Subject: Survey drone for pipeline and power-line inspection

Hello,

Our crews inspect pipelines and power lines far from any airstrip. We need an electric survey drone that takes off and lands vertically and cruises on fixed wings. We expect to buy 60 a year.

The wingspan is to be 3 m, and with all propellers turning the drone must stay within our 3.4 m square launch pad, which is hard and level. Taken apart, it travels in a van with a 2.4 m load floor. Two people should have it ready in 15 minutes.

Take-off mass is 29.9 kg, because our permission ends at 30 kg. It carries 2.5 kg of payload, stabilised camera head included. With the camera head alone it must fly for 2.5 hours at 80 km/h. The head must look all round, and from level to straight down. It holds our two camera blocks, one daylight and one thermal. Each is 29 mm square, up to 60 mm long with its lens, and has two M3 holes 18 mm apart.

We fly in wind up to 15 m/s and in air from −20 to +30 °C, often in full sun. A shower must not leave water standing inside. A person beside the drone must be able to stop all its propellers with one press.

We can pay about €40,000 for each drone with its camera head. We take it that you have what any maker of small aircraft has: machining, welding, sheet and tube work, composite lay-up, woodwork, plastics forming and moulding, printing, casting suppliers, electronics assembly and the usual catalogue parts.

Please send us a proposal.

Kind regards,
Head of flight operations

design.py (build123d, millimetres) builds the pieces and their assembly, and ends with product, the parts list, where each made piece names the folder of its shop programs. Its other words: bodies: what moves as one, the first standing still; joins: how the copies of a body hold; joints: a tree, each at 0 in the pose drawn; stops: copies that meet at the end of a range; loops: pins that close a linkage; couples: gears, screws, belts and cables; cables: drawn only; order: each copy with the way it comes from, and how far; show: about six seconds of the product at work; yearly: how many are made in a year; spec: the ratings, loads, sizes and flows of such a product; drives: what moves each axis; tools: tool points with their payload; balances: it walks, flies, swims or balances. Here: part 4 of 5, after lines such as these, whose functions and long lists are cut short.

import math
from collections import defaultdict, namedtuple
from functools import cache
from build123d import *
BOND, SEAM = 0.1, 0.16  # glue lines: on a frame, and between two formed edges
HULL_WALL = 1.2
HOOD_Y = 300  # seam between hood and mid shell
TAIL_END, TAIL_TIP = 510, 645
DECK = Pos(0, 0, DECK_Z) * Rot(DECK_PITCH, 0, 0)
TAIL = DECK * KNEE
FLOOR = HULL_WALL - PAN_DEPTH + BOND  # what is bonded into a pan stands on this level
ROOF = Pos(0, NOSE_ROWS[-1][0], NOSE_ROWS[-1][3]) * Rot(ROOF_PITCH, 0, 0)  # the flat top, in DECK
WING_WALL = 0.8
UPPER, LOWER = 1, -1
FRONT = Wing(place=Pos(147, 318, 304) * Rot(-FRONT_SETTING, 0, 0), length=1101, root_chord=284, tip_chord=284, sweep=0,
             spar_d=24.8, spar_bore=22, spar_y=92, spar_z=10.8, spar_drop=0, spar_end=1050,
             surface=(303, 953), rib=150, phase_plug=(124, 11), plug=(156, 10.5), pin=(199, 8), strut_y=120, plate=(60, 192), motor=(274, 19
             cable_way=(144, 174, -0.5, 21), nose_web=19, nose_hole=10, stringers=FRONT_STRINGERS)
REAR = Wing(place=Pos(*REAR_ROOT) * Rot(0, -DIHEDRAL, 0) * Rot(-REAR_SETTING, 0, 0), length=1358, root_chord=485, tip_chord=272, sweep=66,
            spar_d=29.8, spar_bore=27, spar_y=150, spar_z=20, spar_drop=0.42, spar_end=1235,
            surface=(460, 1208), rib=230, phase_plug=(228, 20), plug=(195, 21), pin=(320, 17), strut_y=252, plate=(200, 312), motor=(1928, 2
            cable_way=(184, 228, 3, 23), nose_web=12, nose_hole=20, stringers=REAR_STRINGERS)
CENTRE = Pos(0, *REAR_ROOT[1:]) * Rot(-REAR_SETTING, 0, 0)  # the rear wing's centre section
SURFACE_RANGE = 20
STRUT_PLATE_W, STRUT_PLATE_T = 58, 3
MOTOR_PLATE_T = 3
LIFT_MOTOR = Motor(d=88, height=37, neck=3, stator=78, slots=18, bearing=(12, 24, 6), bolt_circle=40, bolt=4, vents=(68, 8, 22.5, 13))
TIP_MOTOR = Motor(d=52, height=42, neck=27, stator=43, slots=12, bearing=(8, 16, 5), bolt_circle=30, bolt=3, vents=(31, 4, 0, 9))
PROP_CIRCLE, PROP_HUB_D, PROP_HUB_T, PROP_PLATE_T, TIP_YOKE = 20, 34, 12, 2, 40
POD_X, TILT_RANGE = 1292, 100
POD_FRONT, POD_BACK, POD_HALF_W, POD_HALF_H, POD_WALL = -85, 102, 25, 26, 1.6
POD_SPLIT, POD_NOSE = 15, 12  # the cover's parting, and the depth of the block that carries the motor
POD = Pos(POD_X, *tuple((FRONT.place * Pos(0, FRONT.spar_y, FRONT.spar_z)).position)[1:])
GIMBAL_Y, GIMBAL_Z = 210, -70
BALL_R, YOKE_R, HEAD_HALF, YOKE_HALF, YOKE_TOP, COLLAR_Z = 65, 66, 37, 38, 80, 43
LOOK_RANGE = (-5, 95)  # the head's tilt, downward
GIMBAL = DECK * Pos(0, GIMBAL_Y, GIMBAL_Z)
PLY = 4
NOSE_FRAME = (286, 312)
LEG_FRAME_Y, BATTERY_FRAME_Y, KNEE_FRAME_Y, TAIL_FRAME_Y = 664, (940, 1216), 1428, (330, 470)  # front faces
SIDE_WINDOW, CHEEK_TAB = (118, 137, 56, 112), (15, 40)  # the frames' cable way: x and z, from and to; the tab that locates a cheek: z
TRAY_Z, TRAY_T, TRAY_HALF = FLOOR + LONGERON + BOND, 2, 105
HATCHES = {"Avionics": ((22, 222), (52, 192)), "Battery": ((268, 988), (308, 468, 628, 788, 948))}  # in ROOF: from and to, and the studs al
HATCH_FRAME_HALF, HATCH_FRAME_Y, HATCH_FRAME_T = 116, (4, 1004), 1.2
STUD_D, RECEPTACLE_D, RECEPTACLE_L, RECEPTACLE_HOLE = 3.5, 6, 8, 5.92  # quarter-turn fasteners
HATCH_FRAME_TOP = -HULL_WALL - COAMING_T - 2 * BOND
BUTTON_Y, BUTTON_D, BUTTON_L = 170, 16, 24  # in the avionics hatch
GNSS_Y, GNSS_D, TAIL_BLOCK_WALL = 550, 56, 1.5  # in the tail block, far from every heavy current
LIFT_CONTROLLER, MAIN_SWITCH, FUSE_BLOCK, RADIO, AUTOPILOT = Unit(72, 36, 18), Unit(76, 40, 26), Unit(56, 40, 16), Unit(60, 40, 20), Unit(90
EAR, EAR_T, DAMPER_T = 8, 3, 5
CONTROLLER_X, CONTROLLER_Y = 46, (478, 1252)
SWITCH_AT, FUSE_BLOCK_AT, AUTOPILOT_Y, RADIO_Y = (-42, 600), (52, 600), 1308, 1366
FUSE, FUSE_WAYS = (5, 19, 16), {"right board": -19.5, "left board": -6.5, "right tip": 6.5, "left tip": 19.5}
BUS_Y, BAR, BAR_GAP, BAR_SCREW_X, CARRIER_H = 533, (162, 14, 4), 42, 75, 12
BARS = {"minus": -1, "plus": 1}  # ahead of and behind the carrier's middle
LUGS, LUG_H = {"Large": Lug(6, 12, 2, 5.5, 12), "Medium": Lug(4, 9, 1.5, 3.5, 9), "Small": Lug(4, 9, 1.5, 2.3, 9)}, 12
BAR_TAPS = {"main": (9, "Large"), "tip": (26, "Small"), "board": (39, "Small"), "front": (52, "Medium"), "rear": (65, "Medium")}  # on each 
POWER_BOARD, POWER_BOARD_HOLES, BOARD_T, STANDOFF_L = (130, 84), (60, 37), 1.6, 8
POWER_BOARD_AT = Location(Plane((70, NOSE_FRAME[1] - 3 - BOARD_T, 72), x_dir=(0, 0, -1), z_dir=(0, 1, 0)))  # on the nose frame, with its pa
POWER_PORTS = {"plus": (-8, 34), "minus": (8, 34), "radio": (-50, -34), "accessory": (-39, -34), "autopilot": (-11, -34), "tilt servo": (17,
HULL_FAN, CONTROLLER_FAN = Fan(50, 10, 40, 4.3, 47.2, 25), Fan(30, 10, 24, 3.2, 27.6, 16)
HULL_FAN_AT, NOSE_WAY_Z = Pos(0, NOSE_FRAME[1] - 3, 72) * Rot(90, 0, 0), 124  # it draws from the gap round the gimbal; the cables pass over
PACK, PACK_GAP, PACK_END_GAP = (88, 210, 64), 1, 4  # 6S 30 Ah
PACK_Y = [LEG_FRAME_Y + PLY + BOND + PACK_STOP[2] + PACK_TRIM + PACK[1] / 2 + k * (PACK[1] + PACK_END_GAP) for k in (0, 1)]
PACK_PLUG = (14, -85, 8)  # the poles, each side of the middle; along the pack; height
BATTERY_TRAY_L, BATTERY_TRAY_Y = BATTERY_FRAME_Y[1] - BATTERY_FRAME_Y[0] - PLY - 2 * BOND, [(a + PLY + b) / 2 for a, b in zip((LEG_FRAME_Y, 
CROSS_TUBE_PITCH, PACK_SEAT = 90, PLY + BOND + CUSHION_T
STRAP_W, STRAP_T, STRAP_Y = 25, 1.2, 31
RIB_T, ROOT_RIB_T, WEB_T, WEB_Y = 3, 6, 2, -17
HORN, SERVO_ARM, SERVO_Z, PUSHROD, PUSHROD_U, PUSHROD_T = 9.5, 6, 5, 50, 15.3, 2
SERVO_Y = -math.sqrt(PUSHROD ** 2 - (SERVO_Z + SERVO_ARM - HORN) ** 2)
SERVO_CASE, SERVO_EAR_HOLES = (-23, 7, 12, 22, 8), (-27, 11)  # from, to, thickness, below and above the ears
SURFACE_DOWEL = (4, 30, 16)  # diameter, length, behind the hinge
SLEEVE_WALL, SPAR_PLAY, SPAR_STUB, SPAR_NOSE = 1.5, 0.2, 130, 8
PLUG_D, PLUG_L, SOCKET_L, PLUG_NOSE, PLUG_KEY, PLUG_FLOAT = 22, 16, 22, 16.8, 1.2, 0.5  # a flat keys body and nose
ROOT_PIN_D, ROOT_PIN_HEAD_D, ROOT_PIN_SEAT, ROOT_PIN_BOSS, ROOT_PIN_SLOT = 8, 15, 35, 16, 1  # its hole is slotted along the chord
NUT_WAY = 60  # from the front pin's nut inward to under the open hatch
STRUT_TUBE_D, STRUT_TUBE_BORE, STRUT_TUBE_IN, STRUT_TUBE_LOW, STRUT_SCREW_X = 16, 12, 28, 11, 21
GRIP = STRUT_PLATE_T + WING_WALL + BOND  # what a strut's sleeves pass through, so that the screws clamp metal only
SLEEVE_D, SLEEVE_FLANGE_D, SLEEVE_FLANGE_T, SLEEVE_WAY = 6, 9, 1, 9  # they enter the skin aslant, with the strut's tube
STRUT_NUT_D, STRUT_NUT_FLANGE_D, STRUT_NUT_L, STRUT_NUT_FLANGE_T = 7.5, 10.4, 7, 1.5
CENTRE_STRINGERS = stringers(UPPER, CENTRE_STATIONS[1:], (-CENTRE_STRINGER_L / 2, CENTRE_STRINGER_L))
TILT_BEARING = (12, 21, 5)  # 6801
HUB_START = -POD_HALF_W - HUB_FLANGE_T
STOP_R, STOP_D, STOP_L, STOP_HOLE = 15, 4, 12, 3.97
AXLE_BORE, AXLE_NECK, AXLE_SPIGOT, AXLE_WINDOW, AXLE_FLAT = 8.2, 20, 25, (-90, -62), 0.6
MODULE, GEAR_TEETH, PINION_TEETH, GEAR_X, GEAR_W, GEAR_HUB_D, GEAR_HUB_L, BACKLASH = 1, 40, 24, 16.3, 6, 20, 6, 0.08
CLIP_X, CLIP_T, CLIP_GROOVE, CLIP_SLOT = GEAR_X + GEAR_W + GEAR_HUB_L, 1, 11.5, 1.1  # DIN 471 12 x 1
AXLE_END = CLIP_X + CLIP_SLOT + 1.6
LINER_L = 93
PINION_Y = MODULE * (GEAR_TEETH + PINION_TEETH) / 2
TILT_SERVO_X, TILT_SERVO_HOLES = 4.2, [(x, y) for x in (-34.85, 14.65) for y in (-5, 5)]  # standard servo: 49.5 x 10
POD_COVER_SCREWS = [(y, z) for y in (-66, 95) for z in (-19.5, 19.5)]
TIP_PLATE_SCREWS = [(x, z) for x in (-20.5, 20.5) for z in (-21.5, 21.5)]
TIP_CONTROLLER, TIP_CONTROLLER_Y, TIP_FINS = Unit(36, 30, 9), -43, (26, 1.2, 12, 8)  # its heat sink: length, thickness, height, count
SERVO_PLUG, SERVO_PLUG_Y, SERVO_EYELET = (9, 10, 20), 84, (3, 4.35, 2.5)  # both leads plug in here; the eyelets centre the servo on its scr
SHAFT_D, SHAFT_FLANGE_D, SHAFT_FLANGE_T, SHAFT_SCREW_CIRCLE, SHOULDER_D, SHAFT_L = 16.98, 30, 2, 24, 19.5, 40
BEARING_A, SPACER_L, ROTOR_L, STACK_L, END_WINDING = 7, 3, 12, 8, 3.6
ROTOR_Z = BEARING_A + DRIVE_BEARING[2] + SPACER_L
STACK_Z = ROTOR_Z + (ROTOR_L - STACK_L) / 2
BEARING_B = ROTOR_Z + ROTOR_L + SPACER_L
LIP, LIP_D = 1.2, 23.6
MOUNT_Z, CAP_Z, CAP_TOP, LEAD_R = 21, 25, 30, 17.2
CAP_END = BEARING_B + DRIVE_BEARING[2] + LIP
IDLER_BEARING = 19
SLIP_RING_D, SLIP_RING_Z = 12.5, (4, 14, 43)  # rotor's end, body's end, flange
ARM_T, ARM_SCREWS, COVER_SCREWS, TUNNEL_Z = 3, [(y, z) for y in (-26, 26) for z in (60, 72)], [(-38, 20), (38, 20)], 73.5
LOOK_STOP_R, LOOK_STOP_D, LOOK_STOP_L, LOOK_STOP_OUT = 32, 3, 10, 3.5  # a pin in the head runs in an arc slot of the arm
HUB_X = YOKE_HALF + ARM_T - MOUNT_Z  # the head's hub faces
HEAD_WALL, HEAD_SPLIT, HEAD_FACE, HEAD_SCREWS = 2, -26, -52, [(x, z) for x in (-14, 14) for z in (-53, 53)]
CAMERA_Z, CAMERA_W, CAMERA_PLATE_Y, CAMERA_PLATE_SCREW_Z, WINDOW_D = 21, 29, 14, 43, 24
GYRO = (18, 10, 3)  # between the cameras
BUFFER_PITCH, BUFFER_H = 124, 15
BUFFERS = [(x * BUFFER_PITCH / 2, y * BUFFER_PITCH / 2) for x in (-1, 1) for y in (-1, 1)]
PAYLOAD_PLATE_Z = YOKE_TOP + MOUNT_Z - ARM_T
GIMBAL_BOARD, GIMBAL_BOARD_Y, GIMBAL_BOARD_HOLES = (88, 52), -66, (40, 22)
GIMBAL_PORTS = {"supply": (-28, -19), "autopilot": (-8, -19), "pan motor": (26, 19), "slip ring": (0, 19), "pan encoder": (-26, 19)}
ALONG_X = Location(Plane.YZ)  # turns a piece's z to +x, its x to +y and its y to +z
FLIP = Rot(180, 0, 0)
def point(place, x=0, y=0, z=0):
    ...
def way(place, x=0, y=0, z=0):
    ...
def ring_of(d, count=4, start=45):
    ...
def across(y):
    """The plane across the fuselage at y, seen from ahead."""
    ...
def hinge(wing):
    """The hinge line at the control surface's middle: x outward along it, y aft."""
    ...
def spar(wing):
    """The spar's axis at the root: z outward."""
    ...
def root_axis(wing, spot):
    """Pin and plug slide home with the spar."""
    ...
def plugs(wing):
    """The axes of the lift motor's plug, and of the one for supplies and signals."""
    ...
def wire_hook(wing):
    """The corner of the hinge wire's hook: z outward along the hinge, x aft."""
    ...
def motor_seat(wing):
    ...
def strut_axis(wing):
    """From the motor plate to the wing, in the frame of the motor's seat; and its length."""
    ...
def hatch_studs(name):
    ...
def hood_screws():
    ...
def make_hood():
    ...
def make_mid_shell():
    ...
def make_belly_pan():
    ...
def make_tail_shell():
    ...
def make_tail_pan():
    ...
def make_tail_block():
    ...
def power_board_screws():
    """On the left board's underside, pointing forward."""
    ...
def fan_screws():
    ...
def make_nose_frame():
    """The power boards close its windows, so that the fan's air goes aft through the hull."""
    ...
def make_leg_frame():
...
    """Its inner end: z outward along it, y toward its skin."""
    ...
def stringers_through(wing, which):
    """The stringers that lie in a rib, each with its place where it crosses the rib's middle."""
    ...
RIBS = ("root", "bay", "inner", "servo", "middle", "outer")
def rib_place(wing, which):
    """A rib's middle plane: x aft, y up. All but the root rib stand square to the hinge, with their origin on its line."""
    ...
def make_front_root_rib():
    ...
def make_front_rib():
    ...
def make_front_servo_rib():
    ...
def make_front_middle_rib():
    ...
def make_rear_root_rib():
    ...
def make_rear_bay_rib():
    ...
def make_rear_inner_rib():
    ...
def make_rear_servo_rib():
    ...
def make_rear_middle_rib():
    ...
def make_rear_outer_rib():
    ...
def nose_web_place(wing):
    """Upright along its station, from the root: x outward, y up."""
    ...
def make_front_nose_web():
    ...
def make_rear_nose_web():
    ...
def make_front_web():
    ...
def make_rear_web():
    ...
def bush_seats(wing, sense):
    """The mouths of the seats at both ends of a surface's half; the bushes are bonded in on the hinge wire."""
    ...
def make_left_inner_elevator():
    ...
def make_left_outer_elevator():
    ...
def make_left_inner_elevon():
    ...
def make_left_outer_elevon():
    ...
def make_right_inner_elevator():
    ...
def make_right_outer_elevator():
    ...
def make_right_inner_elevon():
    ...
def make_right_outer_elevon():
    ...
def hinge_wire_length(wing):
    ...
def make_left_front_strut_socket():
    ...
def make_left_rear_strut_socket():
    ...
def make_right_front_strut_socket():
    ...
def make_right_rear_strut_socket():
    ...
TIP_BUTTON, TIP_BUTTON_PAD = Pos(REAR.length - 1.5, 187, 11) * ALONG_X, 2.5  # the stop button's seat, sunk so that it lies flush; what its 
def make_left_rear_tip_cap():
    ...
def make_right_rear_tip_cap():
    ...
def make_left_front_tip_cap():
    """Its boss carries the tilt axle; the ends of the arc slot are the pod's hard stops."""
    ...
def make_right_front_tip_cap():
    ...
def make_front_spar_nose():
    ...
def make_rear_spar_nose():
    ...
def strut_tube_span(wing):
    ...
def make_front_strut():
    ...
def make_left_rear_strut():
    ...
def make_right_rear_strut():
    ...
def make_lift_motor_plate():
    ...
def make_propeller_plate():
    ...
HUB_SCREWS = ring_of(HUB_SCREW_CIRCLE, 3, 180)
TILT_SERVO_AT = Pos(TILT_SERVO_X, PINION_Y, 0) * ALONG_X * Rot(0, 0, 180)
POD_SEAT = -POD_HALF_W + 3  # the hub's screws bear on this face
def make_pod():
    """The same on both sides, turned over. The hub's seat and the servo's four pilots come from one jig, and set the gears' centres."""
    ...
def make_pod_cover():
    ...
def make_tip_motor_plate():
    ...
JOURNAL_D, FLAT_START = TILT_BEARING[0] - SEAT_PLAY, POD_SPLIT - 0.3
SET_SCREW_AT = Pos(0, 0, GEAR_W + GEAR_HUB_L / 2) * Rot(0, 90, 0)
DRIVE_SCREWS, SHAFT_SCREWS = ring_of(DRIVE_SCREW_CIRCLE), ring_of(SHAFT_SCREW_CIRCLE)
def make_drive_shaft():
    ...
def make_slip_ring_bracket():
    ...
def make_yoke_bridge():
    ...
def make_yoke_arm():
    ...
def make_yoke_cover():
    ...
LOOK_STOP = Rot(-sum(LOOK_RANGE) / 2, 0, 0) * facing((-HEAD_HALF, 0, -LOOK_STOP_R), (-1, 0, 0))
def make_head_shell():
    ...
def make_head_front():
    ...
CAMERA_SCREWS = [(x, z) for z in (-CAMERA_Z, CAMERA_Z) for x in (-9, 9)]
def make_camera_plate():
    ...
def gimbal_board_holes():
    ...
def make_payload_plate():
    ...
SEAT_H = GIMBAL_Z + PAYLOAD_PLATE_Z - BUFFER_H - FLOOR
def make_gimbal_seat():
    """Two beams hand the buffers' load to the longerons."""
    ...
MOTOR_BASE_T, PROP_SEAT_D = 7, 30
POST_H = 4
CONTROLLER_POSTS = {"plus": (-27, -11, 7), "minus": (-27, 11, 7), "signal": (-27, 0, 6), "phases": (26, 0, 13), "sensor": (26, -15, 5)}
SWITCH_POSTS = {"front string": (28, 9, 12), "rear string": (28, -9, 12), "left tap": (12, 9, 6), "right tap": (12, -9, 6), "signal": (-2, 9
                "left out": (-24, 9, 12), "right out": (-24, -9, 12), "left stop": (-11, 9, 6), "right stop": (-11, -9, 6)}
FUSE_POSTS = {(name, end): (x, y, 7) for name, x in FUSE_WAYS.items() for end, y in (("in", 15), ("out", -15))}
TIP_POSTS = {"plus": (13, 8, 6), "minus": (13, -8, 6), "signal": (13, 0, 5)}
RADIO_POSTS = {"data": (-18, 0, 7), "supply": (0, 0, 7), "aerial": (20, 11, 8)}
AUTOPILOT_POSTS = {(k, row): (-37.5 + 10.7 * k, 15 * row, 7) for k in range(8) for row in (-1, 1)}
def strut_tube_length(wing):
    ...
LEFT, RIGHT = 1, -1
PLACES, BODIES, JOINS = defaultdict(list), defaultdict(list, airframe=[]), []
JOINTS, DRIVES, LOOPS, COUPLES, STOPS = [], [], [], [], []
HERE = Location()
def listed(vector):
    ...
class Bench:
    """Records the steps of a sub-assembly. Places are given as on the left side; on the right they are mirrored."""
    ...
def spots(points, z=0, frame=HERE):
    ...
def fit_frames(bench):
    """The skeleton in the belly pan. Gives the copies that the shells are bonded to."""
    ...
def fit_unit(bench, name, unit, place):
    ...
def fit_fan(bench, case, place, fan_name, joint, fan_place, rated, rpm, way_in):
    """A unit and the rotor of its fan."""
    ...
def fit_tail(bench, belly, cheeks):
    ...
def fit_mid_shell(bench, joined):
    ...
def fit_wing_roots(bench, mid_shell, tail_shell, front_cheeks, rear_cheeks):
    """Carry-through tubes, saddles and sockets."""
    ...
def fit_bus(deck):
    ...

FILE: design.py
def fit_equipment(bench, rear_tray):
    deck = bench.at(Pos(0, 0, TRAY_Z + TRAY_T))
    for side in deck.both_sides():
        for which, y in zip(("front", "rear"), CONTROLLER_Y):
            place = Pos(CONTROLLER_X, y)
            fit_fan(side, "Lift controller", place, "Lift controller fan", "{} " + which + " fan", place * Pos(0, 0, LIFT_CONTROLLER.height), 0.0003, 8500, (0, 0, 240))
            side.put_all("Button screw M3x8", spots(ear_holes(LIFT_CONTROLLER, 0, 0), EAR_T, place))
        fit_unit(side, "Data radio" if side.side == LEFT else "Video radio", RADIO, Pos(CONTROLLER_X, RADIO_Y))
    damper = deck.put("Autopilot damper", Pos(0, AUTOPILOT_Y), (0, 0, 240), glue=[rear_tray])
    deck.put("Autopilot", Pos(0, AUTOPILOT_Y, DAMPER_T), (0, 0, 240), glue=[damper])
    fit_bus(deck)
    fit_unit(deck, "Main switch", MAIN_SWITCH, Pos(SWITCH_AT))
    fit_unit(deck, "Fuse block", FUSE_BLOCK, Pos(FUSE_BLOCK_AT))
    for name, x in FUSE_WAYS.items():
        deck.put("Tip fuse" if "tip" in name else "Board fuse", Pos(FUSE_BLOCK_AT) * Pos(x, 0, FUSE_BLOCK.height - FUSE[2] / 2), clamp=["Fuse block-1"])
    for side in bench.both_sides():
        side.put("Power board", POWER_BOARD_AT, (0, 0, -60))
        side.put_all("Tapping screw", power_board_screws())
    fit_fan(bench, "Hull fan frame", HULL_FAN_AT, "Hull fan rotor", "hull fan", HULL_FAN_AT, 0.0008, 5000, (0, 0, 40))
    bench.put_all("Fan screw", fan_screws())


def fit_packs_and_hatches(bench):
    for number, (y, tray_y, sense) in enumerate(zip(PACK_Y, BATTERY_TRAY_Y, (1, -1)), 1):
        packs = bench.put_all("Battery pack", [Pos(s * (PACK[0] + PACK_GAP) / 2, y, TRAY_Z + PACK_SEAT) for s in (1, -1)], 240)
        if sense > 0:  # down through the hatch, then forward
            bench.by_way_of(HERE, (0, 50, 0), (0, 0, 240))
        bench.steps.append({"put": [bench.lay("Battery strap", Pos(0, tray_y + sense * STRAP_Y, TRAY_Z + PACK_SEAT), tie=[*packs, f"Battery tray-{number}"])], "in_place": "tied"})
    roof, seat = bench.at(ROOF), HATCH_FRAME_TOP - HATCH_FRAME_T + RECEPTACLE_L
    for name in HATCHES:
        roof.put(f"{name} gasket", Pos(0, 0, HATCH_FRAME_TOP), glue=["Hatch frame-1"])
        lid = roof.aside(Pos(0, 0, seat))
        lid.put(f"{name} hatch rim", Pos(0, 0, -PLY), (0, 0, -20), glue=[lid.put(f"{name} hatch")])
        if name == "Avionics":
            lid.put("Stop button", Pos(0, BUTTON_Y, HULL_WALL))
            lid.put("Stop button nut", Pos(0, BUTTON_Y) * FLIP)
        lid.put_all("Hatch stud", spots(hatch_studs(name), HULL_WALL))
        roof.take(lid, f"{name.lower()} hatch", (0, 0, 60))


def fit_bearing(name, place, travel, inner, shaft, outer, housing):
    """Both rings go in together; their glue is retaining compound."""
    outer.step([inner.lay(f"{name} inner ring", place, glue=shaft), outer.lay(f"{name} outer ring", place, glue=[housing])], place, (0, 0, travel))


def fit_cartridge(fixed, moving, shaft, screws):
    """A gimbal drive, built up along its shaft from the housing to the encoder."""
    housing = fixed.put("Drive housing", way_in=(0, 0, 45))
    fit_bearing("Gimbal bearing", Pos(0, 0, BEARING_A), 40, moving, [shaft], fixed, housing)
    moving.put("Rotor spacer", Pos(0, 0, ROTOR_Z - SPACER_L), glue=[shaft])
    stator, rotor = fixed.lay("Gimbal stator", Pos(0, 0, STACK_Z), glue=[housing]), moving.lay("Gimbal rotor", Pos(0, 0, ROTOR_Z), glue=[shaft])
    fixed.step([stator, fixed.lay("Gimbal windings", Pos(0, 0, STACK_Z)), rotor], HERE, (0, 0, 40))
    moving.driven(stator, rotor, 0.1, 0.28, 120)
    moving.put("Rotor spacer", Pos(0, 0, ROTOR_Z + ROTOR_L), glue=[shaft])
    lid = fixed.aside()
    cap = lid.put("Drive cap")
    fit_bearing("Gimbal bearing", Pos(0, 0, BEARING_B), -20, moving, [shaft], lid, cap)
    fixed.take(lid, f"{moving.body} cap", (0, 0, 30))
    fixed.put_all("Cap screw M3x12", spots(screws, CAP_TOP))
    fixed.step([moving.lay("Encoder ring", Pos(0, 0, CAP_END - LIP), glue=[shaft]), fixed.lay("Encoder reader", Pos(0, 0, CAP_END), glue=[cap])], HERE, (0, 0, 20))


TILT_SIDE, IDLER_SIDE, PAN = ALONG_X * Pos(0, 0, HUB_X), Rot(0, 0, 180) * ALONG_X * Pos(0, 0, HUB_X), Pos(0, 0, YOKE_TOP)


def fit_head(head):
    stop = head.put("Head stop pin", LOOK_STOP * Pos(0, 0, LOOK_STOP_OUT - LOOK_STOP_L), (0, 0, 15), glue=[head.put("Head shell")])
    STOPS.extend({"joint": head.body, "at": at, "between": [stop, "Yoke arm-2"]} for at in LOOK_RANGE)
    sensors = head.aside(across(CAMERA_PLATE_Y).location)
    sensors.put("Head gyro", Pos(0, 0, BOND), glue=[sensors.put("Camera plate", Pos(0, 0, -2))])
    sensors.put("Daylight camera", Pos(0, CAMERA_Z))
    sensors.put("Thermal camera", Pos(0, -CAMERA_Z))
    sensors.put_all("Button screw M3x6", [Pos(*p, -2) * FLIP for p in CAMERA_SCREWS])
    head.take(sensors, "cameras", (0, -70, 0))
    head.put_all("Tapping screw", spots([(0, z) for z in (-CAMERA_PLATE_SCREW_Z, CAMERA_PLATE_SCREW_Z)], frame=across(CAMERA_PLATE_Y).location), 70)
    front = head.put("Head front", way_in=(0, -40, 0))
    head.put_all("Tapping screw", spots(HEAD_SCREWS, frame=across(HEAD_SPLIT - 3).location))
    for name, z in (("Daylight window", CAMERA_Z), ("Infrared window", -CAMERA_Z)):
        head.put(name, across(HEAD_FACE + 4).location * Pos(0, z), glue=[front])


def fit_shaft(bench, name, screw="Small tapping screw"):
    shaft = bench.put(name)
    bench.put_all(screw, spots(SHAFT_SCREWS, SHAFT_FLANGE_T), 50)
    return shaft


def fit_gimbal(bench, bearers):
    base = bench.aside(DECK.inverse() * GIMBAL)
    yoke = base.hinge("camera pan", HERE)
    head = yoke.hinge("camera tilt", ALONG_X, range=list(LOOK_RANGE))
    fit_head(head)
    tilt_shaft, idler_shaft = fit_shaft(head.at(TILT_SIDE), "Drive shaft"), fit_shaft(head.at(IDLER_SIDE), "Idler shaft")
    yoke.put("Yoke bridge", way_in=(0, 0, 50))
    for place in (TILT_SIDE, IDLER_SIDE):
        yoke.put("Yoke arm", place * Pos(0, 0, MOUNT_Z - ARM_T / 2))
        yoke.put_all("Tapping screw", spots(ARM_SCREWS, MOUNT_Z, place))
    fit_cartridge(yoke.at(TILT_SIDE), head.at(TILT_SIDE), tilt_shaft, DRIVE_SCREWS)
    idler = yoke.put("Idler housing", IDLER_SIDE)
    yoke.put_all("Cap screw M3x8", spots(DRIVE_SCREWS, CAP_Z + 1, IDLER_SIDE))
    fit_bearing("Gimbal bearing", IDLER_SIDE * Pos(0, 0, IDLER_BEARING), 20, head, [idler_shaft], yoke, idler)
    for turn, place in ((HERE, TILT_SIDE), (Rot(0, 0, 180), IDLER_SIDE)):
        yoke.put("Yoke cover", turn, (40, 0, 0))
        yoke.put_all("Cap screw M3x8", spots(COVER_SCREWS, MOUNT_Z + 5, place))
    pan_shaft = fit_shaft(yoke.at(PAN), "Drive shaft", "Long small tapping screw")
    carrier = base.aside(Pos(0, 0, PAYLOAD_PLATE_Z))
    carrier.put_all("Standoff", spots(gimbal_board_holes()), -12, press=[carrier.put("Payload plate")])
    carrier.put("Gimbal board", Pos(0, GIMBAL_BOARD_Y, STANDOFF_L))
    carrier.put_all("Button screw M3x6", spots(gimbal_board_holes(), STANDOFF_L + BOARD_T))
    base.take(carrier, "payload plate", (0, 0, 40))
    fit_cartridge(base.at(PAN), yoke.at(PAN), pan_shaft, DRIVE_SCREWS[1::2])
    bracket = base.put("Slip ring bracket", PAN)
    base.put_all("Cap screw M3x16", spots(DRIVE_SCREWS[::2], CAP_TOP + 2, PAN))
    base.step([base.lay("Slip ring body", PAN, glue=[bracket]), yoke.lay("Slip ring rotor", PAN, glue=[pan_shaft])], HERE, (0, 0, 50))
    seat = bench.at(Pos(0, GIMBAL_Y, FLOOR))
    seat.put_all("Insert M4x8", spots(BUFFERS, SEAT_H), press=[seat.put("Gimbal seat", glue=bearers)])
    seat.put_all("Rubber buffer", spots(BUFFERS, SEAT_H))
    bench.take(base, "gimbal", (0, 0, 200))
    seat.put_all("Button screw M4x6", spots(BUFFERS, SEAT_H + BUFFER_H + ARM_T))


def fit_surface(bench, wing, kind):
    """Servo, linkage and control surface; the bench's frame is the panel's."""
    at_hinge, in_rib = hinge(wing), rib_place(wing, "servo")
    servo = in_rib * Pos(SERVO_Y, SERVO_Z, RIB_T / 2)
    arm_pin, horn_pin = in_rib * Pos(SERVO_Y, SERVO_Z + SERVO_ARM, PUSHROD_U), in_rib * Pos(0, HORN, PUSHROD_U)
    flap = bench.aside().hinge("{} " + kind, at_hinge * ALONG_X, range=[-SURFACE_RANGE, SURFACE_RANGE])
    link = flap.hinge("{} " + kind + " pushrod", horn_pin)
    arm = bench.hinge("{} " + kind + " servo", servo)
    LOOPS.append({"between": [link.body, arm.body], "at": listed(bench.spot(arm_pin)), "axis": listed(bench.heading(arm_pin, 0, 0, 1))})
    case, output = bench.lay("Wing servo case", servo, "y"), arm.lay("Wing servo output", servo)
    bench.step([case, output], servo, (0, 0, 40))
    flap.driven(case, output, 0.7, 2.1, 300)
    bench.put_all("Cap screw M2x5", spots([(x, 0) for x in SERVO_EAR_HOLES], 2, servo))

    def bushed(half, name, sense, **joins):
        copy = half.put(name, at_hinge, **joins)
        for seat in bush_seats(wing, sense):
            half.put("Hinge bush", at_hinge * seat, (0, 0, 10), glue=[copy])
        return copy

    outer = bushed(flap, "{} outer " + kind, 1)
    link.put("Pushrod", arm_pin * Rot(0, 0, math.degrees(math.atan2(HORN - SERVO_Z - SERVO_ARM, -SERVO_Y))), (-30, 0, 0), "z")
    flap.put("Horn pin", horn_pin * Pos(0, 0, -5), (0, 0, -25), glue=[outer])
    _, dowel_l, dowel_y = SURFACE_DOWEL
    joiner = flap.put("Surface joiner", at_hinge * Pos(-dowel_l / 2, dowel_y, 3) * ALONG_X, (0, 0, -20), glue=[outer])
    inner = flap.aside()
    bushed(inner, "{} inner " + kind, -1, glue=[outer, joiner])
    flap.take(inner, "{} inner " + kind, (-20, 0, 0), at_hinge)
    bench.take(flap, "{} " + kind, (0, 90, 0), at_hinge)
    arm.put("Servo arm pin", arm_pin * Pos(0, 0, -3), (0, 0, 15), glue=[output])  # retaining compound, which lets go when warmed
    bench.put(f"{kind} hinge wire", wire_hook(wing), (0, 0, -hinge_wire_length(wing) - 20), "y")


def fit_panel(bench, wing):
    """One wing panel, which slides into its carry-through."""
    which, kind = ("front", "elevator") if wing is FRONT else ("rear", "elevon")
    panel, axis = bench.aside(wing.place), spar(wing)
    tube = panel.put(f"{which} spar", axis * Pos(0, 0, -SPAR_STUB))

    def thread_on(name, place, travel, flip="z"):
        return panel.put(name, place, travel * way(place.inverse() * axis, z=1), flip, glue=[tube])

    def rib_at(station):
        name = "Front rib" if wing is FRONT and station in ("bay", "inner", "outer") else f"{which} {station} rib"
        return thread_on(name, rib_place(wing, station), -SPAR_STUB - 20 if station == "root" else wing.spar_end)

    ribs = {station: rib_at(station) for station in RIBS[:3]}
    socket = thread_on("{} " + which + " strut socket", HERE, wing.spar_end, "x")
    ribs |= {station: rib_at(station) for station in RIBS[3:]}
    panel.put(f"{which} spar nose", axis * Pos(0, 0, -SPAR_STUB), (0, 0, -20), glue=[tube])
    panel.put_all("Strut nut", [place * Pos(0, 0, WING_WALL + BOND + STRUT_NUT_L) for place in strut_screws(wing)], glue=[socket])
    pin = root_axis(wing, wing.pin)
    panel.put("Root pin", pin, (0, 0, 60), glue=[ribs["root"]])
    for name, place in plugs(wing).items():
        panel.put(f"{name} plug", place, (0, 0, -25), glue=[ribs["root"]])
    frame = [*ribs.values(), socket, panel.put(f"{which} nose web", nose_web_place(wing), (0, 60, 0), "z", glue=ribs.values()),
             panel.put(f"{which} web", hinge(wing) * across(WEB_Y).location, (0, 0, -120), "z", glue=[ribs[station] for station in RIBS[2:]])]
    fit_surface(panel, wing, kind)
    crossed, laid = {ribs[station]: stringers_through(wing, station) for station in RIBS}, {UPPER: [], LOWER: []}
    for run in wing.stringers:
        laid[run.side].append(panel.put(f"Stringer {run.length}", stringer_place(wing, run), (0, 20, 0), glue=[copy for copy, runs in crossed.items() if run in runs]))
    below = panel.aside()
    lower = below.put("{} " + which + " lower skin", glue=frame + laid[LOWER])
    bay = servo_bay(wing) * Pos(0, 0, WING_WALL + BOND)
    below.put("Servo hatch frame", bay, glue=[lower])
    panel.take(below, "{} " + which + " lower skin", (0, 0, -40))
    joggle = panel.put("Front nose strip" if wing is FRONT else "{} rear nose strip", nose_place(wing)[0], 40 * way(nose_place(wing)[0].inverse(), z=1), glue=[lower])
    upper = panel.put("{} " + which + " upper skin", way_in=(0, 0, 70), glue=[*frame, *laid[UPPER], lower, joggle])
    panel.put("Servo hatch", bay * FLIP, (0, 0, 20))
    panel.put_all("Small tapping screw", spots(BAY_SCREWS, WING_WALL, bay * FLIP))
    axle = [panel.put("Tilt axle", wing.place.inverse() * POD * ALONG_X, flip="y", glue=[tube])] if wing is FRONT else []
    if axle:
        panel.put("Cable liner", wing.place.inverse() * POD * ALONG_X * Pos(0, 0, AXLE_END + 1 - LINER_L), (0, 0, LINER_L + 10), glue=axle)
    cap = panel.aside() if wing is REAR else panel
    cap.put("{} " + which + " tip cap", way_in=(100, 0, 0), glue=[lower, upper, *axle])
    if wing is REAR:
        cap.put("Stop button", TIP_BUTTON)
        cap.put("Stop button nut", TIP_BUTTON * Pos(0, 0, -TIP_BUTTON_PAD) * FLIP)
        panel.take(cap, "{} rear tip cap", (100, 0, 0))
    bench.take(panel, "{} " + which + " panel", (0, 0, SPAR_STUB + SPAR_NOSE + 20), wing.place * axis)
    seat = wing.place * pin * Pos(0, 0, -ROOT_PIN_SEAT) * FLIP
    bench.put("Wing nut", seat, (0, 0, 14))
    if wing is FRONT:  # down through the avionics hatch, then outward
        bench.by_way_of(Pos(seat.position), (-NUT_WAY, 0, 0), (0, 0, 120))


def fit_motor(bench, rotor, motor, name):
    """An outrunner on the bench's frame, with its bell on the body rotor."""
    base, bell = bench.lay(f"{name} base"), rotor.lay(f"{name} bell")
    inside = [bench.lay(f"{name} windings"), *(bench.lay(f"{name} bearing", Pos(0, 0, z)) for z in (1, motor.height - 7 - motor.bearing[2]))]
    bench.step([base, *inside, bell], HERE, (0, 0, 30))
    return base, bell


def fit_propeller(rotor, motor, name, turn):
    seat = motor.height + motor.neck
    rotor.put(name, Pos(0, 0, seat + PROP_HUB_T / 2) * turn, 30 * way(turn, z=1))
    rotor.put("Propeller plate", Pos(0, 0, seat + PROP_HUB_T))
    rotor.put_all("Button screw M3x20", spots(ring_of(PROP_CIRCLE), seat + PROP_HUB_T + PROP_PLATE_T))


SPIN = {}  # joint: +1 or -1, the sense in which its propeller pulls


def fit_lift_unit(bench, wing):
    """Diagonal pairs turn alike, so that their torques cancel."""
    which, clockwise = "front" if wing is FRONT else "rear", (wing is FRONT) == (bench.side == RIGHT)
    unit, axis = bench.aside(motor_seat(wing)), strut_axis(wing)[0]
    fairing = unit.put("Front strut" if wing is FRONT else "{} rear strut")
    unit.put(f"{which} strut tube", axis * Pos(0, 0, strut_tube_span(wing)[0]), (0, 0, strut_tube_length(wing) + 20), glue=[fairing])
    feet, roots = spots(ring_of(LIFT_MOTOR.bolt_circle), GRIP), [wing.place * place * Pos(0, 0, -STRUT_PLATE_T) * FLIP for place in strut_screws(wing)]
    for places in (feet, [motor_seat(wing).inverse() * place for place in roots]):
        unit.put_all("Strut sleeve", places, 8, glue=[fairing])
    unit.put("Lift motor plate", FLIP)
    hung = unit.at(Pos(0, 0, -MOTOR_PLATE_T) * FLIP)
    rotor = hung.hinge("{} " + which + " rotor", FLIP)
    rotor.driven(*fit_motor(hung, rotor, LIFT_MOTOR, "Lift motor"), 3, 5, 5200 * 6)
    SPIN[rotor.body] = bench.side * (-1 if clockwise else 1)
    unit.put_all("Button screw M4x14", [place * Pos(0, 0, SLEEVE_FLANGE_T) for place in feet], 15)
    bench.take(unit, "{} " + which + " lift unit", (0, 0, -70), motor_seat(wing) * axis)
    bench.put_all("Button screw M4x12", [place * Pos(0, 0, SLEEVE_FLANGE_T) for place in roots], 14)
    fit_propeller(Bench(rotor.frame, bench.side, rotor.body, bench.steps), LIFT_MOTOR, "Clockwise lift propeller" if clockwise else "Anticlockwise lift propeller", FLIP)


TIP_MOTOR_AT = across(POD_FRONT - MOTOR_PLATE_T).location
TIP_CONTROLLER_AT = Pos(POD_WALL + BOND - POD_HALF_W, TIP_CONTROLLER_Y, 0) * ALONG_X
SERVO_PLUG_AT = Pos(POD_WALL + BOND - POD_HALF_W, SERVO_PLUG_Y, 0) * ALONG_X


def fit_pod(bench):
    """The pod is built aside and slid onto its axle; then the gears are set and the cover closed."""
    fixed = bench.at(POD)
    pod = fixed.aside().hinge("{} pod tilt", Rot(0, -90, 0), range=[0, TILT_RANGE])
    shell = pod.put("Pod", flip="z")
    pod.put_all("Insert M3x6", spots(TIP_PLATE_SCREWS, frame=across(POD_FRONT).location), press=[shell])
    hub = pod.put("Tilt hub", ALONG_X, (0, 0, -50), "y")
    pod.put_all("Button screw M3x8", spots(HUB_SCREWS, POD_SEAT, ALONG_X), 50)
    stop = pod.put("Stop pin", ALONG_X * Pos(STOP_R, 0, -POD_HALF_W - STOP_L), (0, 0, -12), press=[hub])
    STOPS.extend({"joint": pod.body, "at": at, "between": [stop, f"{bench.hand.capitalize()} front tip cap-1"]} for at in (0, TILT_RANGE))
    for z, travel in ((HUB_START, -15), (POD_SPLIT - TILT_BEARING[2], 15)):
        fit_bearing("Tilt bearing", ALONG_X * Pos(0, 0, z), travel, fixed, [], pod, hub)  # they slide on the axle, up to gear and circlip
    pod.put("Tip controller", TIP_CONTROLLER_AT, (0, 0, 60), "y", glue=[shell])
    drive = pod.hinge("{} tilt pinion", TILT_SERVO_AT)
    meshing = ALONG_X * Rot(0, 0, 180 / PINION_TEETH)
    case, output = pod.lay("Tilt servo case", TILT_SERVO_AT, "y"), drive.lay("Tilt servo output", Pos(TILT_SERVO_X, PINION_Y) * meshing, "y")
    pod.step([case, output], TILT_SERVO_AT, (0, 0, 50))
    pod.put_all("Tilt servo eyelet", spots(TILT_SERVO_HOLES, frame=TILT_SERVO_AT), 40)
    pod.put("Tilt servo plug", SERVO_PLUG_AT, (0, 0, 60), glue=[shell])
    pod.driven(case, output, 1.8, 5.3, 120)
    pod.put_all("Tapping screw", spots(TILT_SERVO_HOLES, 2.5, TILT_SERVO_AT))
    pinion = drive.put("Tilt pinion", Pos(GEAR_X, PINION_Y) * meshing, flip="y")
    drive.put("Button screw M3x6", Pos(GEAR_X + GEAR_W, PINION_Y) * ALONG_X)
    power = pod.aside(TIP_MOTOR_AT)
    power.put("Lead bush", Pos(-TIP_MOTOR.vents[0] / 2, 0) * FLIP, (0, 0, 15), glue=[power.put("Tip motor plate", FLIP)])
    rotor = power.hinge("{} tip rotor", HERE)
    rotor.driven(*fit_motor(power, rotor, TIP_MOTOR, "Tip motor"), 0.9, 1.4, 7500 * 6)
    SPIN[rotor.body] = -1
    power.put_all("Button screw M3x8", [place * FLIP for place in spots(ring_of(TIP_MOTOR.bolt_circle), -MOTOR_PLATE_T)])
    pod.take(power, "{} tip motor", (0, -20, 0))
    pod.put_all("Button screw M3x8", spots(TIP_PLATE_SCREWS, frame=TIP_MOTOR_AT), 60)
    fixed.take(pod, "{} pod", (70, 0, 0))
    gear = fixed.put("Tilt gear", Pos(GEAR_X, 0) * ALONG_X, flip="y")
    fixed.put("Set screw", Pos(GEAR_X, 0) * ALONG_X * SET_SCREW_AT * Pos(0, 0, JOURNAL_D / 2 - AXLE_FLAT + 4), (0, 0, 10))
    fixed.put("Axle circlip", Pos(CLIP_X, 0) * ALONG_X, (0, 0, 10), snap=[f"Tilt axle-{len(PLACES['Tilt axle'])}"])
    COUPLES.append({"follows": drive.body, "drive": pod.body, "ratio": -GEAR_TEETH / PINION_TEETH, "between": [pinion, gear]})
    closing = fixed.at(body=pod.body)
    closing.put("Pod cover", way_in=(40, 0, 0), flip="z")
    closing.put_all("Tapping screw", spots(POD_COVER_SCREWS, POD_SPLIT + 3, ALONG_X))
    fit_propeller(fixed.at(TIP_MOTOR_AT, rotor.body), TIP_MOTOR, "{} tip propeller", HERE)


def fit_aircraft():
    bench = Bench()
    deck = bench.at(DECK)
    pan, longerons, frames, front_cheeks, rear_cheeks, trays = fit_frames(deck)
    tail_shell, knee_blocks = fit_tail(bench.at(TAIL), pan, rear_cheeks)
    mid_shell = fit_mid_shell(deck, [pan, *frames, tail_shell, *knee_blocks])
    fit_wing_roots(bench, mid_shell, tail_shell, front_cheeks, rear_cheeks)
    fit_equipment(deck, trays["Rear tray"])
    fit_gimbal(deck, [pan, *longerons])
    deck.put("Pitot", glue=[pan])
    deck.put("Hood", way_in=(0, -HOOD_Y - 10, 0))
    for place in hood_screws():
        deck.put("Tapping screw", place, (0, 0, 15))
    for side in bench.both_sides():
        fit_panel(side, REAR)
        fit_panel(side, FRONT)
        fit_pod(side)
        for wing in (FRONT, REAR):
            fit_lift_unit(side, wing)
    centre = bench.at(CENTRE)
    cover = centre.aside()
    skin = cover.put("Centre skin")
    for run in CENTRE_STRINGERS:
        cover.put(f"Stringer {run.length}", stringer_place(CENTRE_WING, run), (0, -20, 0), glue=[skin])
    centre.take(cover, "centre skin", (0, 0, 60))
    for place in centre_studs():
        centre.put("Hatch stud", place, (0, 0, 15))
    fit_packs_and_hatches(deck)
    return bench.steps


ORDER = fit_aircraft()


# ================================================================ Wiring
RED, DARK, SIGNAL, PHASES = "red rubber", "black rubber", "grey rubber", "blue rubber"
PHASES_D = 6.5
SENSOR_D = 2  # the parking sensor's screened lead: 5 V, ground and signal
BEND = 3.6  # bend radius in cable diameters
CABLES = []


def via(bench, *points, place=HERE):
    return [(bench.body, bench.spot(place, *p)) for p in points]


def cable(d, finish, *runs):
    """A cable along the corners of its runs, each corner rounded."""
    corners_ = [corner for run in runs for corner in run]
    ways = [(b[1] - a[1]).normalized() for a, b in zip(corners_, corners_[1:])]
    through = [(*corners_[0], ways[0])]
    for (body, at), before, after in zip(corners_[1:-1], ways, ways[1:]):
        back = BEND * d * math.tan(math.radians(before.get_angle(after)) / 2)
        through += [(body, at - before * back, before), (body, at + after * back, after)] if back > 0.3 else [(body, at, after)]
    CABLES.append({"d": d, "finish": finish, "through": [[body, listed(at), listed(along)] for body, at, along in [*through, (*corners_[-1], ways[-1])]]})


def servo_lead(*runs):
    """Supply, ground and pulse, one above the other."""
    for finish, rise in ((RED, 0), (DARK, -1.2), (SIGNAL, 1.2)):
        cable(1.2, finish, [(body, at + Vector(0, 0, rise)) for run in runs for body, at in run])


IN_DECK = Bench(DECK)


def terminal(copy, x, y, z):
    """A point of a placed piece, in DECK."""
    name, number = copy.rsplit("-", 1)
    return tuple(point(DECK.inverse() * PLACES[name][int(number) - 1], x, y, z))


def post(copy, unit, spot):
    return terminal(copy, *spot[:2], unit.height + POST_H)


def rising(at, level):
    """From a terminal straight up to a level."""
    return via(IN_DECK, at, (*at[:2], level))


def falling(at, level):
    return rising(at, level)[::-1]


def bar(pole, tap, side):
    """The barrel of a lug."""
    x, kind = BAR_TAPS[tap]
    return terminal(f"Bus bar-{1 + list(BARS).index(pole)}", side * x, -BARS[pole] * LUGS[kind].reach, BAR[2] + LUG_H)


def switch(name):
    return post("Main switch-1", MAIN_SWITCH, SWITCH_POSTS[name])


def fuse(name, end):
    return post("Fuse block-1", FUSE_BLOCK, FUSE_POSTS[name, end])


def gimbal_port(name):
    return terminal("Gimbal board-1", *GIMBAL_PORTS[name], BOARD_T)


def into_board(side, name, aside=0):
    """Forward into a socket of that side's power board."""
    u, v = POWER_PORTS[name]
    x, y, z = terminal("Power board-1" if side == LEFT else "Power board-2", u + aside, v, BOARD_T)
    return via(IN_DECK, (x, y + 45, z), (x, y, z))


def autopilot(side, k, row):
    """Sockets count from the middle outward."""
    return post("Autopilot-1", AUTOPILOT, AUTOPILOT_POSTS[4 + k if side == LEFT else 3 - k, row])


def lane(side, k, start):
    """From the rear bay past the packs, through the frames' side windows, and in through the front cheek."""
    x, z = SIDE_WINDOW[0] + 4 + 5.5 * (k % 3), SIDE_WINDOW[3] - 9 - 6 * (k // 3)
    return via(Bench(DECK, side), (x, start, z), (x, 615, z), (x - 40, 570, z))


def forward(start, side, k):
    run = lane(side, k, start[1])
    return rising(start, point(DECK.inverse(), *run[0][1]).Z) + run


def into_nose(x):
    return via(IN_DECK, (x, NOSE_FRAME[1] + 42, NOSE_WAY_Z), (x, NOSE_FRAME[0], NOSE_WAY_Z), (x, 225, 92))


PLUG_WAYS = {"phases": (0, 0), "sensor": (-5, 0), "servo": (6, 2), "plus": (0, -6), "minus": (4.5, -4), "signal": (-4.5, -4), "tilt servo": (-6, 2), "stop": (0, 2)}
STRUT_WAYS = {"phases": (PHASES_D, PHASES, 1), "sensor": (SENSOR_D, SIGNAL, -3.6)}  # side by side in the strut tube: how far behind its axis
POLES = {"plus": RED, "minus": DARK}
MAIN_D, LIFT_D, TIP_D, BOARD_D = 7, 4.5, 3, 2.5  # 16, 6, 2.5 and 1.5 mm2 in PTFE


def contact_axis(wing, contact):
    return plugs(wing)["Phase" if contact in STRUT_WAYS else "Wing"] * Pos(PLUG_WAYS[contact])


def socket_tail(side, wing, contact, length, drop=0):
    """Inward from a root socket, and in the tail then down."""
    return via(Bench(wing.place, side), (0, 0, -SOCKET_L), (0, 0, -SOCKET_L - length), *[(0, -drop, -SOCKET_L - length)] * bool(drop), place=contact_axis(wing, contact))


def wire_packs():
    x, y, top = PACK_PLUG[0], PACK_PLUG[1], PACK[2] + PACK_PLUG[2]
    for left, right, string, side, level in ((1, 2, "front string", LEFT, 116), (3, 4, "rear string", RIGHT, 132)):
        plus, minus = ([terminal(f"Battery pack-{n}", s * x, y, top) for n in (left, right)] for s in (1, -1))
        cable(MAIN_D, DARK, rising(minus[0], 114), falling(plus[1], 114))
        cable(MAIN_D, RED, rising(plus[0], level), falling(switch(string), level))
        cable(MAIN_D, DARK, rising(minus[1], level + 8), falling(bar("minus", "main", side), level + 8))

def wire_side(side):
    bench, first = Bench(DECK, side), 1 if side == LEFT else 3
    front, rear = ({name: post(f"Lift controller-{n}", LIFT_CONTROLLER, spot) for name, spot in CONTROLLER_POSTS.items()} for n in (first, first + 1))
    cable(MAIN_D, RED, rising(switch(f"{bench.hand} out"), 68 + 4 * side), falling(bar("plus", "main", side), 68 + 4 * side))
    for (pole, finish), level in zip(POLES.items(), (70, 63)):
        start, x = bar(pole, "rear", side), sum(SIDE_WINDOW[:2]) / 2
        cable(LIFT_D, finish, rising(start, level), via(bench, (85, 580, level), (x, 615, level), (x, rear[pole][1], level)), falling(rear[pole], level))
        cable(LIFT_D, finish, rising(bar(pole, "front", side), level - 8), falling(front[pole], level - 8))
    # The pod's supply, behind the switch and its own fuse
    cable(TIP_D, RED, rising(bar("plus", "tip", side), 50), falling(fuse(f"{bench.hand} tip", "in"), 50))
    cable(TIP_D, RED, socket_tail(side, FRONT, "plus", 50), falling(fuse(f"{bench.hand} tip", "out"), 110))
    cable(TIP_D, DARK, socket_tail(side, FRONT, "minus", 80), falling(bar("minus", "tip", side), 100))
    # The power board's supply, ahead of the switch, and what hangs on that board
    cable(BOARD_D, RED, rising(switch(f"{bench.hand} tap"), 54), falling(fuse(f"{bench.hand} board", "in"), 54))
    cable(BOARD_D, RED, rising(fuse(f"{bench.hand} board", "out"), 80), into_board(side, "plus"))
    cable(BOARD_D, DARK, rising(bar("minus", "board", side), 76), into_board(side, "minus"))
    cable(3, DARK, forward(autopilot(side, 3, -1), side, 2), into_board(side, "autopilot"))
    radio_post = {key: post("Data radio-1" if side == LEFT else "Video radio-1", RADIO, spot) for key, spot in RADIO_POSTS.items()}
    cable(3, DARK, forward(radio_post["supply"], side, 4), into_board(side, "radio"))
    cable(3, DARK, socket_tail(side, FRONT, "tilt servo", 34), via(bench, (91, 465, 100)), into_board(side, "tilt servo"))
    cable(3, DARK, socket_tail(side, FRONT, "servo", 40), via(bench, (85, 470, 95)), into_board(side, "elevator"))
    cable(3, DARK, socket_tail(side, REAR, "servo", 55, 95), via(bench, (75, 1410, 91)), lane(side, 7, 1345), into_board(side, "elevon"))
    # The wing tip's stop button
    cable(2, SIGNAL, socket_tail(side, REAR, "stop", 34, 95), via(bench, (80, 1410, 91)), lane(side, 8, 1345), falling(switch(f"{bench.hand} stop"), 91))
    # Phases and signals
    cable(PHASES_D, PHASES, socket_tail(side, FRONT, "phases", 53), falling(front["phases"], 80))
    cable(PHASES_D, PHASES, socket_tail(side, REAR, "phases", 55, 85), via(bench, (82, 1420, 130)), falling(rear["phases"], 130))
    cable(SENSOR_D, SIGNAL, socket_tail(side, FRONT, "sensor", 62), falling(front["sensor"], 80))
    cable(SENSOR_D, SIGNAL, socket_tail(side, REAR, "sensor", 44, 85), via(bench, (90, 1420, 124), (90, 1290, 124)), falling(rear["sensor"], 124))
    cable(2.5, SIGNAL, socket_tail(side, REAR, "signal", 62, 75), falling(autopilot(side, 0, 1), 140))
    cable(2.5, SIGNAL, rising(autopilot(side, 0, -1), 86), falling(rear["signal"], 86))
    cable(2.5, SIGNAL, forward(autopilot(side, 1, -1), side, 0), falling(front["signal"], 103))
    cable(4, SIGNAL, forward(autopilot(side, 2, -1), side, 1), socket_tail(side, FRONT, "signal", 64)[::-1])
    return radio_post["data"]


def wire_avionics(data_radio, video_radio):
    cable(2.5, SIGNAL, rising(autopilot(LEFT, 1, 1), 60), falling(data_radio, 60))
    cable(2.5, SIGNAL, forward(autopilot(RIGHT, 2, 1), RIGHT, 3)[:-1], falling(switch("signal"), 97))
    cable(2.5, SIGNAL, rising(terminal("Stop button-3", 0, 0, -BUTTON_L), 110), falling(switch("stop button"), 110))
    aft = via(Bench(TAIL), (20, 300, 45), (0, TAIL_FRAME_Y[1] - 5, 30), (0, TAIL_END - 7, 0), (0, GNSS_Y - GNSS_D / 2, 0))
    cable(2.5, SIGNAL, rising(autopilot(LEFT, 2, 1), 76), aft)
    cable(2.5, SIGNAL, forward(autopilot(LEFT, 3, 1), LEFT, 5), into_nose(12), via(IN_DECK, (6, 130, 66)), falling((0, 62, FLOOR + 20), 32))
    cable(2.5, SIGNAL, forward(autopilot(RIGHT, 3, 1), RIGHT, 5), into_nose(-6), falling(gimbal_port("autopilot"), 62))
    cable(3, DARK, into_board(RIGHT, "accessory")[::-1], into_nose(-12), falling(gimbal_port("supply"), 62))
    cable(2.8, DARK, forward(video_radio, RIGHT, 6), into_nose(0)[:-1], falling(terminal("Slip ring body-1", 0, 2, SLIP_RING_Z[2] + 5), 100))
    for finish, s in ((RED, -1), (DARK, 1)):
        x, level = 14 + 3 * s, NOSE_WAY_Z - 2 * s
        fan_top = tuple(point(HULL_FAN_AT, x, HULL_FAN.size / 2, HULL_FAN.depth / 2))
        cable(1.2, finish, into_board(LEFT, "accessory", 1.25 * s)[::-1], via(IN_DECK, (x, NOSE_FRAME[1] + 42, level - 8)), falling(fan_top, level - 8))


def wire_gimbal():
    base, yoke, head = (Bench(GIMBAL, body=body) for body in ("airframe", "camera pan", "camera tilt"))
    winding, reader, ring_end = STACK_Z + STACK_L + END_WINDING, CAP_END + 1.5, YOKE_TOP + SLIP_RING_Z[0]
    cable(2.4, PHASES, via(base, (LEAD_R, 0, winding), (LEAD_R, 0, 52), place=PAN), falling(gimbal_port("pan motor"), 62))
    cable(2, SIGNAL, via(base, (0, -15, reader), (0, -26, reader), (-12, -34, 48), place=PAN), falling(gimbal_port("pan encoder"), 60))
    cable(3, SIGNAL, via(base, (0, -2, SLIP_RING_Z[2] + 5), (0, -2, SLIP_RING_Z[2] + 18), place=PAN), falling(gimbal_port("slip ring"), 68))
    out = lambda x, y: via(yoke, (math.copysign(1.3, x), y, ring_end), (math.copysign(1.3, x), y, TUNNEL_Z), (x, y, TUNNEL_Z))
    cable(2, PHASES, out(58, 1.3), via(yoke, (58, 1.3, 52), (59.5, LEAD_R, 28), (59.5, LEAD_R, 0), (HUB_X + winding, LEAD_R, 0)))
    cable(2, SIGNAL, out(HUB_X + reader, -1.3), via(yoke, (HUB_X + reader, -1.3, 15)))
    for s in (1, -1):
        cable(2, SIGNAL, out(-56, 1.3 * s), via(yoke, (-56, 1.3 * s, -1.5 * s)), via(head, (0, 1.3 * s, -1.5 * s), (0, 1.3 * s, s * (CAMERA_Z - CAMERA_W / 2))))
    cable(1.4, SIGNAL, via(yoke, (0, 0, ring_end), (0, 0, TUNNEL_Z - 1.9), (-53.5, 0, TUNNEL_Z - 1.9), (-53.5, 0, 3)), via(head, (-6, 0, 3), (-6, CAMERA_PLATE_Y - GYRO[2] - BOND, 3)))


def wire_panel(side, wing):
    panel = Bench(wing.place, side)
    plug = lambda contact: via(panel, (0, 0, PLUG_L), (0, 0, PLUG_L + 25), place=contact_axis(wing, contact))
    axis, length = strut_in_wing(wing), strut_axis(wing)[1]
    for contact, (d, finish, aside) in STRUT_WAYS.items():
        turn = point(axis, 0, aside, STRUT_TUBE_IN + 15)
        motor = -length - (MOTOR_PLATE_T + aside * way(strut_axis(wing)[0], y=1).Z) / way(strut_axis(wing)[0], z=1).Z
        cable(d, finish, plug(contact), via(panel, (400, turn.Y, turn.Z - 6), (turn.X - 50, turn.Y, turn.Z - 3), turn), via(panel, (0, aside, motor), place=axis))
    servo = rib_place(wing, "servo") * Pos(SERVO_Y - 8, SERVO_Z, RIB_T / 2 - SERVO_CASE[3])
    through = [] if wing is FRONT else via(panel, (400, 192, 14), (620, 192, 14))
    servo_lead(plug("servo"), through, via(panel, (0, 0, -90), (0, 0, 0), place=servo))
    if wing is REAR:
        cable(2, SIGNAL, plug("stop"), via(panel, (400, 187, 14)), via(panel, (0, 0, -BUTTON_L), place=TIP_BUTTON))
        return
    axle, pod = Bench(POD, side), Bench(POD, side, f"{panel.hand} pod tilt")
    run = lambda level, y, z: via(panel, (110, 162, level), (588, 162, level), (612, 132, level), (990, 128, level + 2)) + via(axle, (-96, y + 21, z), (-66, y, z))
    for contact, d, finish, y, z, level in (("plus", TIP_D, RED, 0, 1.55, 10), ("minus", TIP_D, DARK, 0, -1.55, 6.8), ("signal", 2, SIGNAL, -2.2, 0, 4.2)):
        top, along, up = point(TIP_CONTROLLER_AT, *TIP_POSTS[contact][:2], TIP_CONTROLLER.height + POST_H)
        cable(d, finish, plug(contact), run(level, y, z), via(pod, (39.5 + y, y, z), (39.5 + y, along, z), (top, along, up)))
    top = SERVO_PLUG_AT.position.X + SERVO_PLUG[2]
    servo_lead(plug("tilt servo"), run(13.4, 2.3, 0), via(pod, (37, 2.3, 0), (27, 46, 0), (18, 66, 0), (18, SERVO_PLUG_Y + 2, 0), (top, SERVO_PLUG_Y + 2, 0)))
    servo_lead(via(pod, (top, SERVO_PLUG_Y - 2, 0), (TILT_SERVO_X + 7, SERVO_PLUG_Y - 2, 0), (TILT_SERVO_X + 7, PINION_Y + 30.3, 0)))
    x = -TIP_MOTOR.vents[0] / 2 - 1
    cable(4, PHASES, via(pod, (x, TIP_CONTROLLER_Y - TIP_CONTROLLER.length / 2, 0), (x, POD_FRONT - MOTOR_PLATE_T - MOTOR_BASE_T - 1.5, 0)))


wire_packs()
wire_avionics(wire_side(LEFT), wire_side(RIGHT))
wire_gimbal()
for hand in (LEFT, RIGHT):
    wire_panel(hand, FRONT)
    wire_panel(hand, REAR)


# ================================================================ The aircraft
def copies(name, piece):
    return [place * piece for place in PLACES[name]]


if __name__ == "__main__":
    assembly = Compound(children=[
        *copies("Hood", make_hood()),  # Hood
        *copies("Mid shell", make_mid_shell()),  # Mid shell
        *copies("Tail shell", make_tail_shell()),  # Tail shell
        *copies("Belly pan", make_belly_pan()),  # Belly pan
        *copies("Tail pan", make_tail_pan()),  # Tail pan
        *copies("Centre skin", make_centre_skin()),  # Centre skin
        *copies("Avionics hatch", make_avionics_hatch()),  # Avionics hatch
        *copies("Battery hatch", make_battery_hatch()),  # Battery hatch
        *copies("Servo hatch", make_servo_hatch()),  # Servo hatch
        *copies("Left front upper skin", make_left_front_upper_skin()),  # Left front upper skin
        *copies("Right front upper skin", make_right_front_upper_skin()),  # Right front upper skin
        *copies("Left front lower skin", make_left_front_lower_skin()),  # Left front lower skin
        *copies("Right front lower skin", make_right_front_lower_skin()),  # Right front lower skin
        *copies("Left rear upper skin", make_left_rear_upper_skin()),  # Left rear upper skin
        *copies("Right rear upper skin", make_right_rear_upper_skin()),  # Right rear upper skin
        *copies("Left rear lower skin", make_left_rear_lower_skin()),  # Left rear lower skin
        *copies("Right rear lower skin", make_right_rear_lower_skin()),  # Right rear lower skin
        *copies("Front nose strip", make_front_nose_strip()),  # Front nose strip
        *copies("Left rear nose strip", make_left_rear_nose_strip()),  # Left rear nose strip
        *copies("Right rear nose strip", make_right_rear_nose_strip()),  # Right rear nose strip
        *copies("Bus cover", make_bus_cover()),  # Bus cover
        *copies("Tail block", make_tail_block()),  # Tail block
        *copies("Foot", make_foot()),  # Foot
        *copies("Front strut", make_front_strut()),  # Front strut
        *copies("Left fin", make_left_fin()),  # Left fin
        *copies("Right fin", make_right_fin()),  # Right fin
        *copies("Left front saddle", make_left_front_saddle()),  # Left front saddle
        *copies("Right front saddle", make_right_front_saddle()),  # Right front saddle
        *copies("Left rear saddle", make_left_rear_saddle()),  # Left rear saddle
        *copies("Right rear saddle", make_right_rear_saddle()),  # Right rear saddle
        *copies("Left saddle tail", make_left_saddle_tail()),  # Left saddle tail
        *copies("Right saddle tail", make_right_saddle_tail()),  # Right saddle tail
        *copies("Left front tip cap", make_left_front_tip_cap()),  # Left front tip cap
        *copies("Right front tip cap", make_right_front_tip_cap()),  # Right front tip cap
        *copies("Left rear tip cap", make_left_rear_tip_cap()),  # Left rear tip cap
        *copies("Right rear tip cap", make_right_rear_tip_cap()),  # Right rear tip cap
        *copies("Left inner elevator", make_left_inner_elevator()),  # Left inner elevator
        *copies("Right inner elevator", make_right_inner_elevator()),  # Right inner elevator
        *copies("Left outer elevator", make_left_outer_elevator()),  # Left outer elevator
        *copies("Right outer elevator", make_right_outer_elevator()),  # Right outer elevator
        *copies("Left inner elevon", make_left_inner_elevon()),  # Left inner elevon
        *copies("Right inner elevon", make_right_inner_elevon()),  # Right inner elevon
        *copies("Left outer elevon", make_left_outer_elevon()),  # Left outer elevon
        *copies("Right outer elevon", make_right_outer_elevon()),  # Right outer elevon
        *copies("Left rear strut", make_left_rear_strut()),  # Left rear strut
        *copies("Right rear strut", make_right_rear_strut()),  # Right rear strut
        *copies("Pod", make_pod()),  # Pod
        *copies("Pod cover", make_pod_cover()),  # Pod cover
        *copies("Yoke bridge", make_yoke_bridge()),  # Yoke bridge
        *copies("Yoke cover", make_yoke_cover()),  # Yoke cover
        *copies("Head shell", make_head_shell()),  # Head shell
        *copies("Head front", make_head_front()),  # Head front
        *copies("Nose frame", make_nose_frame()),  # Nose frame
        *copies("Fin rail", make_fin_rail()),  # Fin rail
        *copies("Bus carrier", make_bus_carrier()),  # Bus carrier
        *copies("Gimbal seat", make_gimbal_seat()),  # Gimbal seat
        *copies("Slip ring bracket", make_slip_ring_bracket()),  # Slip ring bracket
        *copies("Servo hatch frame", make_servo_hatch_frame()),  # Servo hatch frame
        *copies("Left knee block", make_left_knee_block()),  # Left knee block
        *copies("Right knee block", make_right_knee_block()),  # Right knee block
        *copies("Left leg socket", make_left_leg_socket()),  # Left leg socket
        *copies("Right leg socket", make_right_leg_socket()),  # Right leg socket
        *copies("Left front strut socket", make_left_front_strut_socket()),  # Left front strut socket
        *copies("Right front strut socket", make_right_front_strut_socket()),  # Right front strut socket
        *copies("Left rear strut socket", make_left_rear_strut_socket()),  # Left rear strut socket
        *copies("Right rear strut socket", make_right_rear_strut_socket()),  # Right rear strut socket
        *copies("Mid chine strip", make_mid_chine_strip()),  # Mid chine strip
        *copies("End chine strip", make_end_chine_strip()),  # End chine strip
        *copies("Front spar nose", make_front_spar_nose()),  # Front spar nose
        *copies("Rear spar nose", make_rear_spar_nose()),  # Rear spar nose
        *copies("Leg frame", make_leg_frame()),  # Leg frame
        *copies("Front battery frame", make_front_battery_frame()),  # Front battery frame
        *copies("Rear battery frame", make_rear_battery_frame()),  # Rear battery frame
        *copies("Knee frame", make_knee_frame()),  # Knee frame
        *copies("Front fin frame", make_front_fin_frame()),  # Front fin frame
        *copies("Rear fin frame", make_rear_fin_frame()),  # Rear fin frame
        *copies("Front cheek", make_front_cheek()),  # Front cheek
        *copies("Rear cheek", make_rear_cheek()),  # Rear cheek
        *copies("Spar hanger", make_spar_hanger()),  # Spar hanger
        *copies("Battery tray", make_battery_tray()),  # Battery tray
        *copies("Hatch coaming", make_hatch_coaming()),  # Hatch coaming
        *copies("Avionics hatch rim", make_avionics_hatch_rim()),  # Avionics hatch rim
        *copies("Battery hatch rim", make_battery_hatch_rim()),  # Battery hatch rim
        *copies("Front root rib", make_front_root_rib()),  # Front root rib
        *copies("Front rib", make_front_rib()),  # Front rib
        *copies("Front middle rib", make_front_middle_rib()),  # Front middle rib
        *copies("Front nose web", make_front_nose_web()),  # Front nose web
        *copies("Front web", make_front_web()),  # Front web
        *copies("Rear root rib", make_rear_root_rib()),  # Rear root rib
        *copies("Rear bay rib", make_rear_bay_rib()),  # Rear bay rib
        *copies("Rear inner rib", make_rear_inner_rib()),  # Rear inner rib
        *copies("Rear middle rib", make_rear_middle_rib()),  # Rear middle rib
        *copies("Rear nose web", make_rear_nose_web()),  # Rear nose web
        *copies("Rear outer rib", make_rear_outer_rib()),  # Rear outer rib
        *copies("Rear web", make_rear_web()),  # Rear web
        *copies("Hatch frame", make_hatch_frame()),  # Hatch frame
        *copies("Front tray", make_front_tray()),  # Front tray
        *copies("Rear tray", make_rear_tray()),  # Rear tray
        *copies("Yoke arm", make_yoke_arm()),  # Yoke arm
        *copies("Camera plate", make_camera_plate()),  # Camera plate
        *copies("Payload plate", make_payload_plate()),  # Payload plate
        *copies("Front servo rib", make_front_servo_rib()),  # Front servo rib
        *copies("Rear servo rib", make_rear_servo_rib()),  # Rear servo rib
        *copies("Lift motor plate", make_lift_motor_plate()),  # Lift motor plate
        *copies("Tip motor plate", make_tip_motor_plate()),  # Tip motor plate
        *copies("Propeller plate", make_propeller_plate()),  # Propeller plate
        *copies("Rear carry-through", make_rear_carry_through()),  # Rear carry-through
        *copies("Drive shaft", make_drive_shaft()),  # Drive shaft
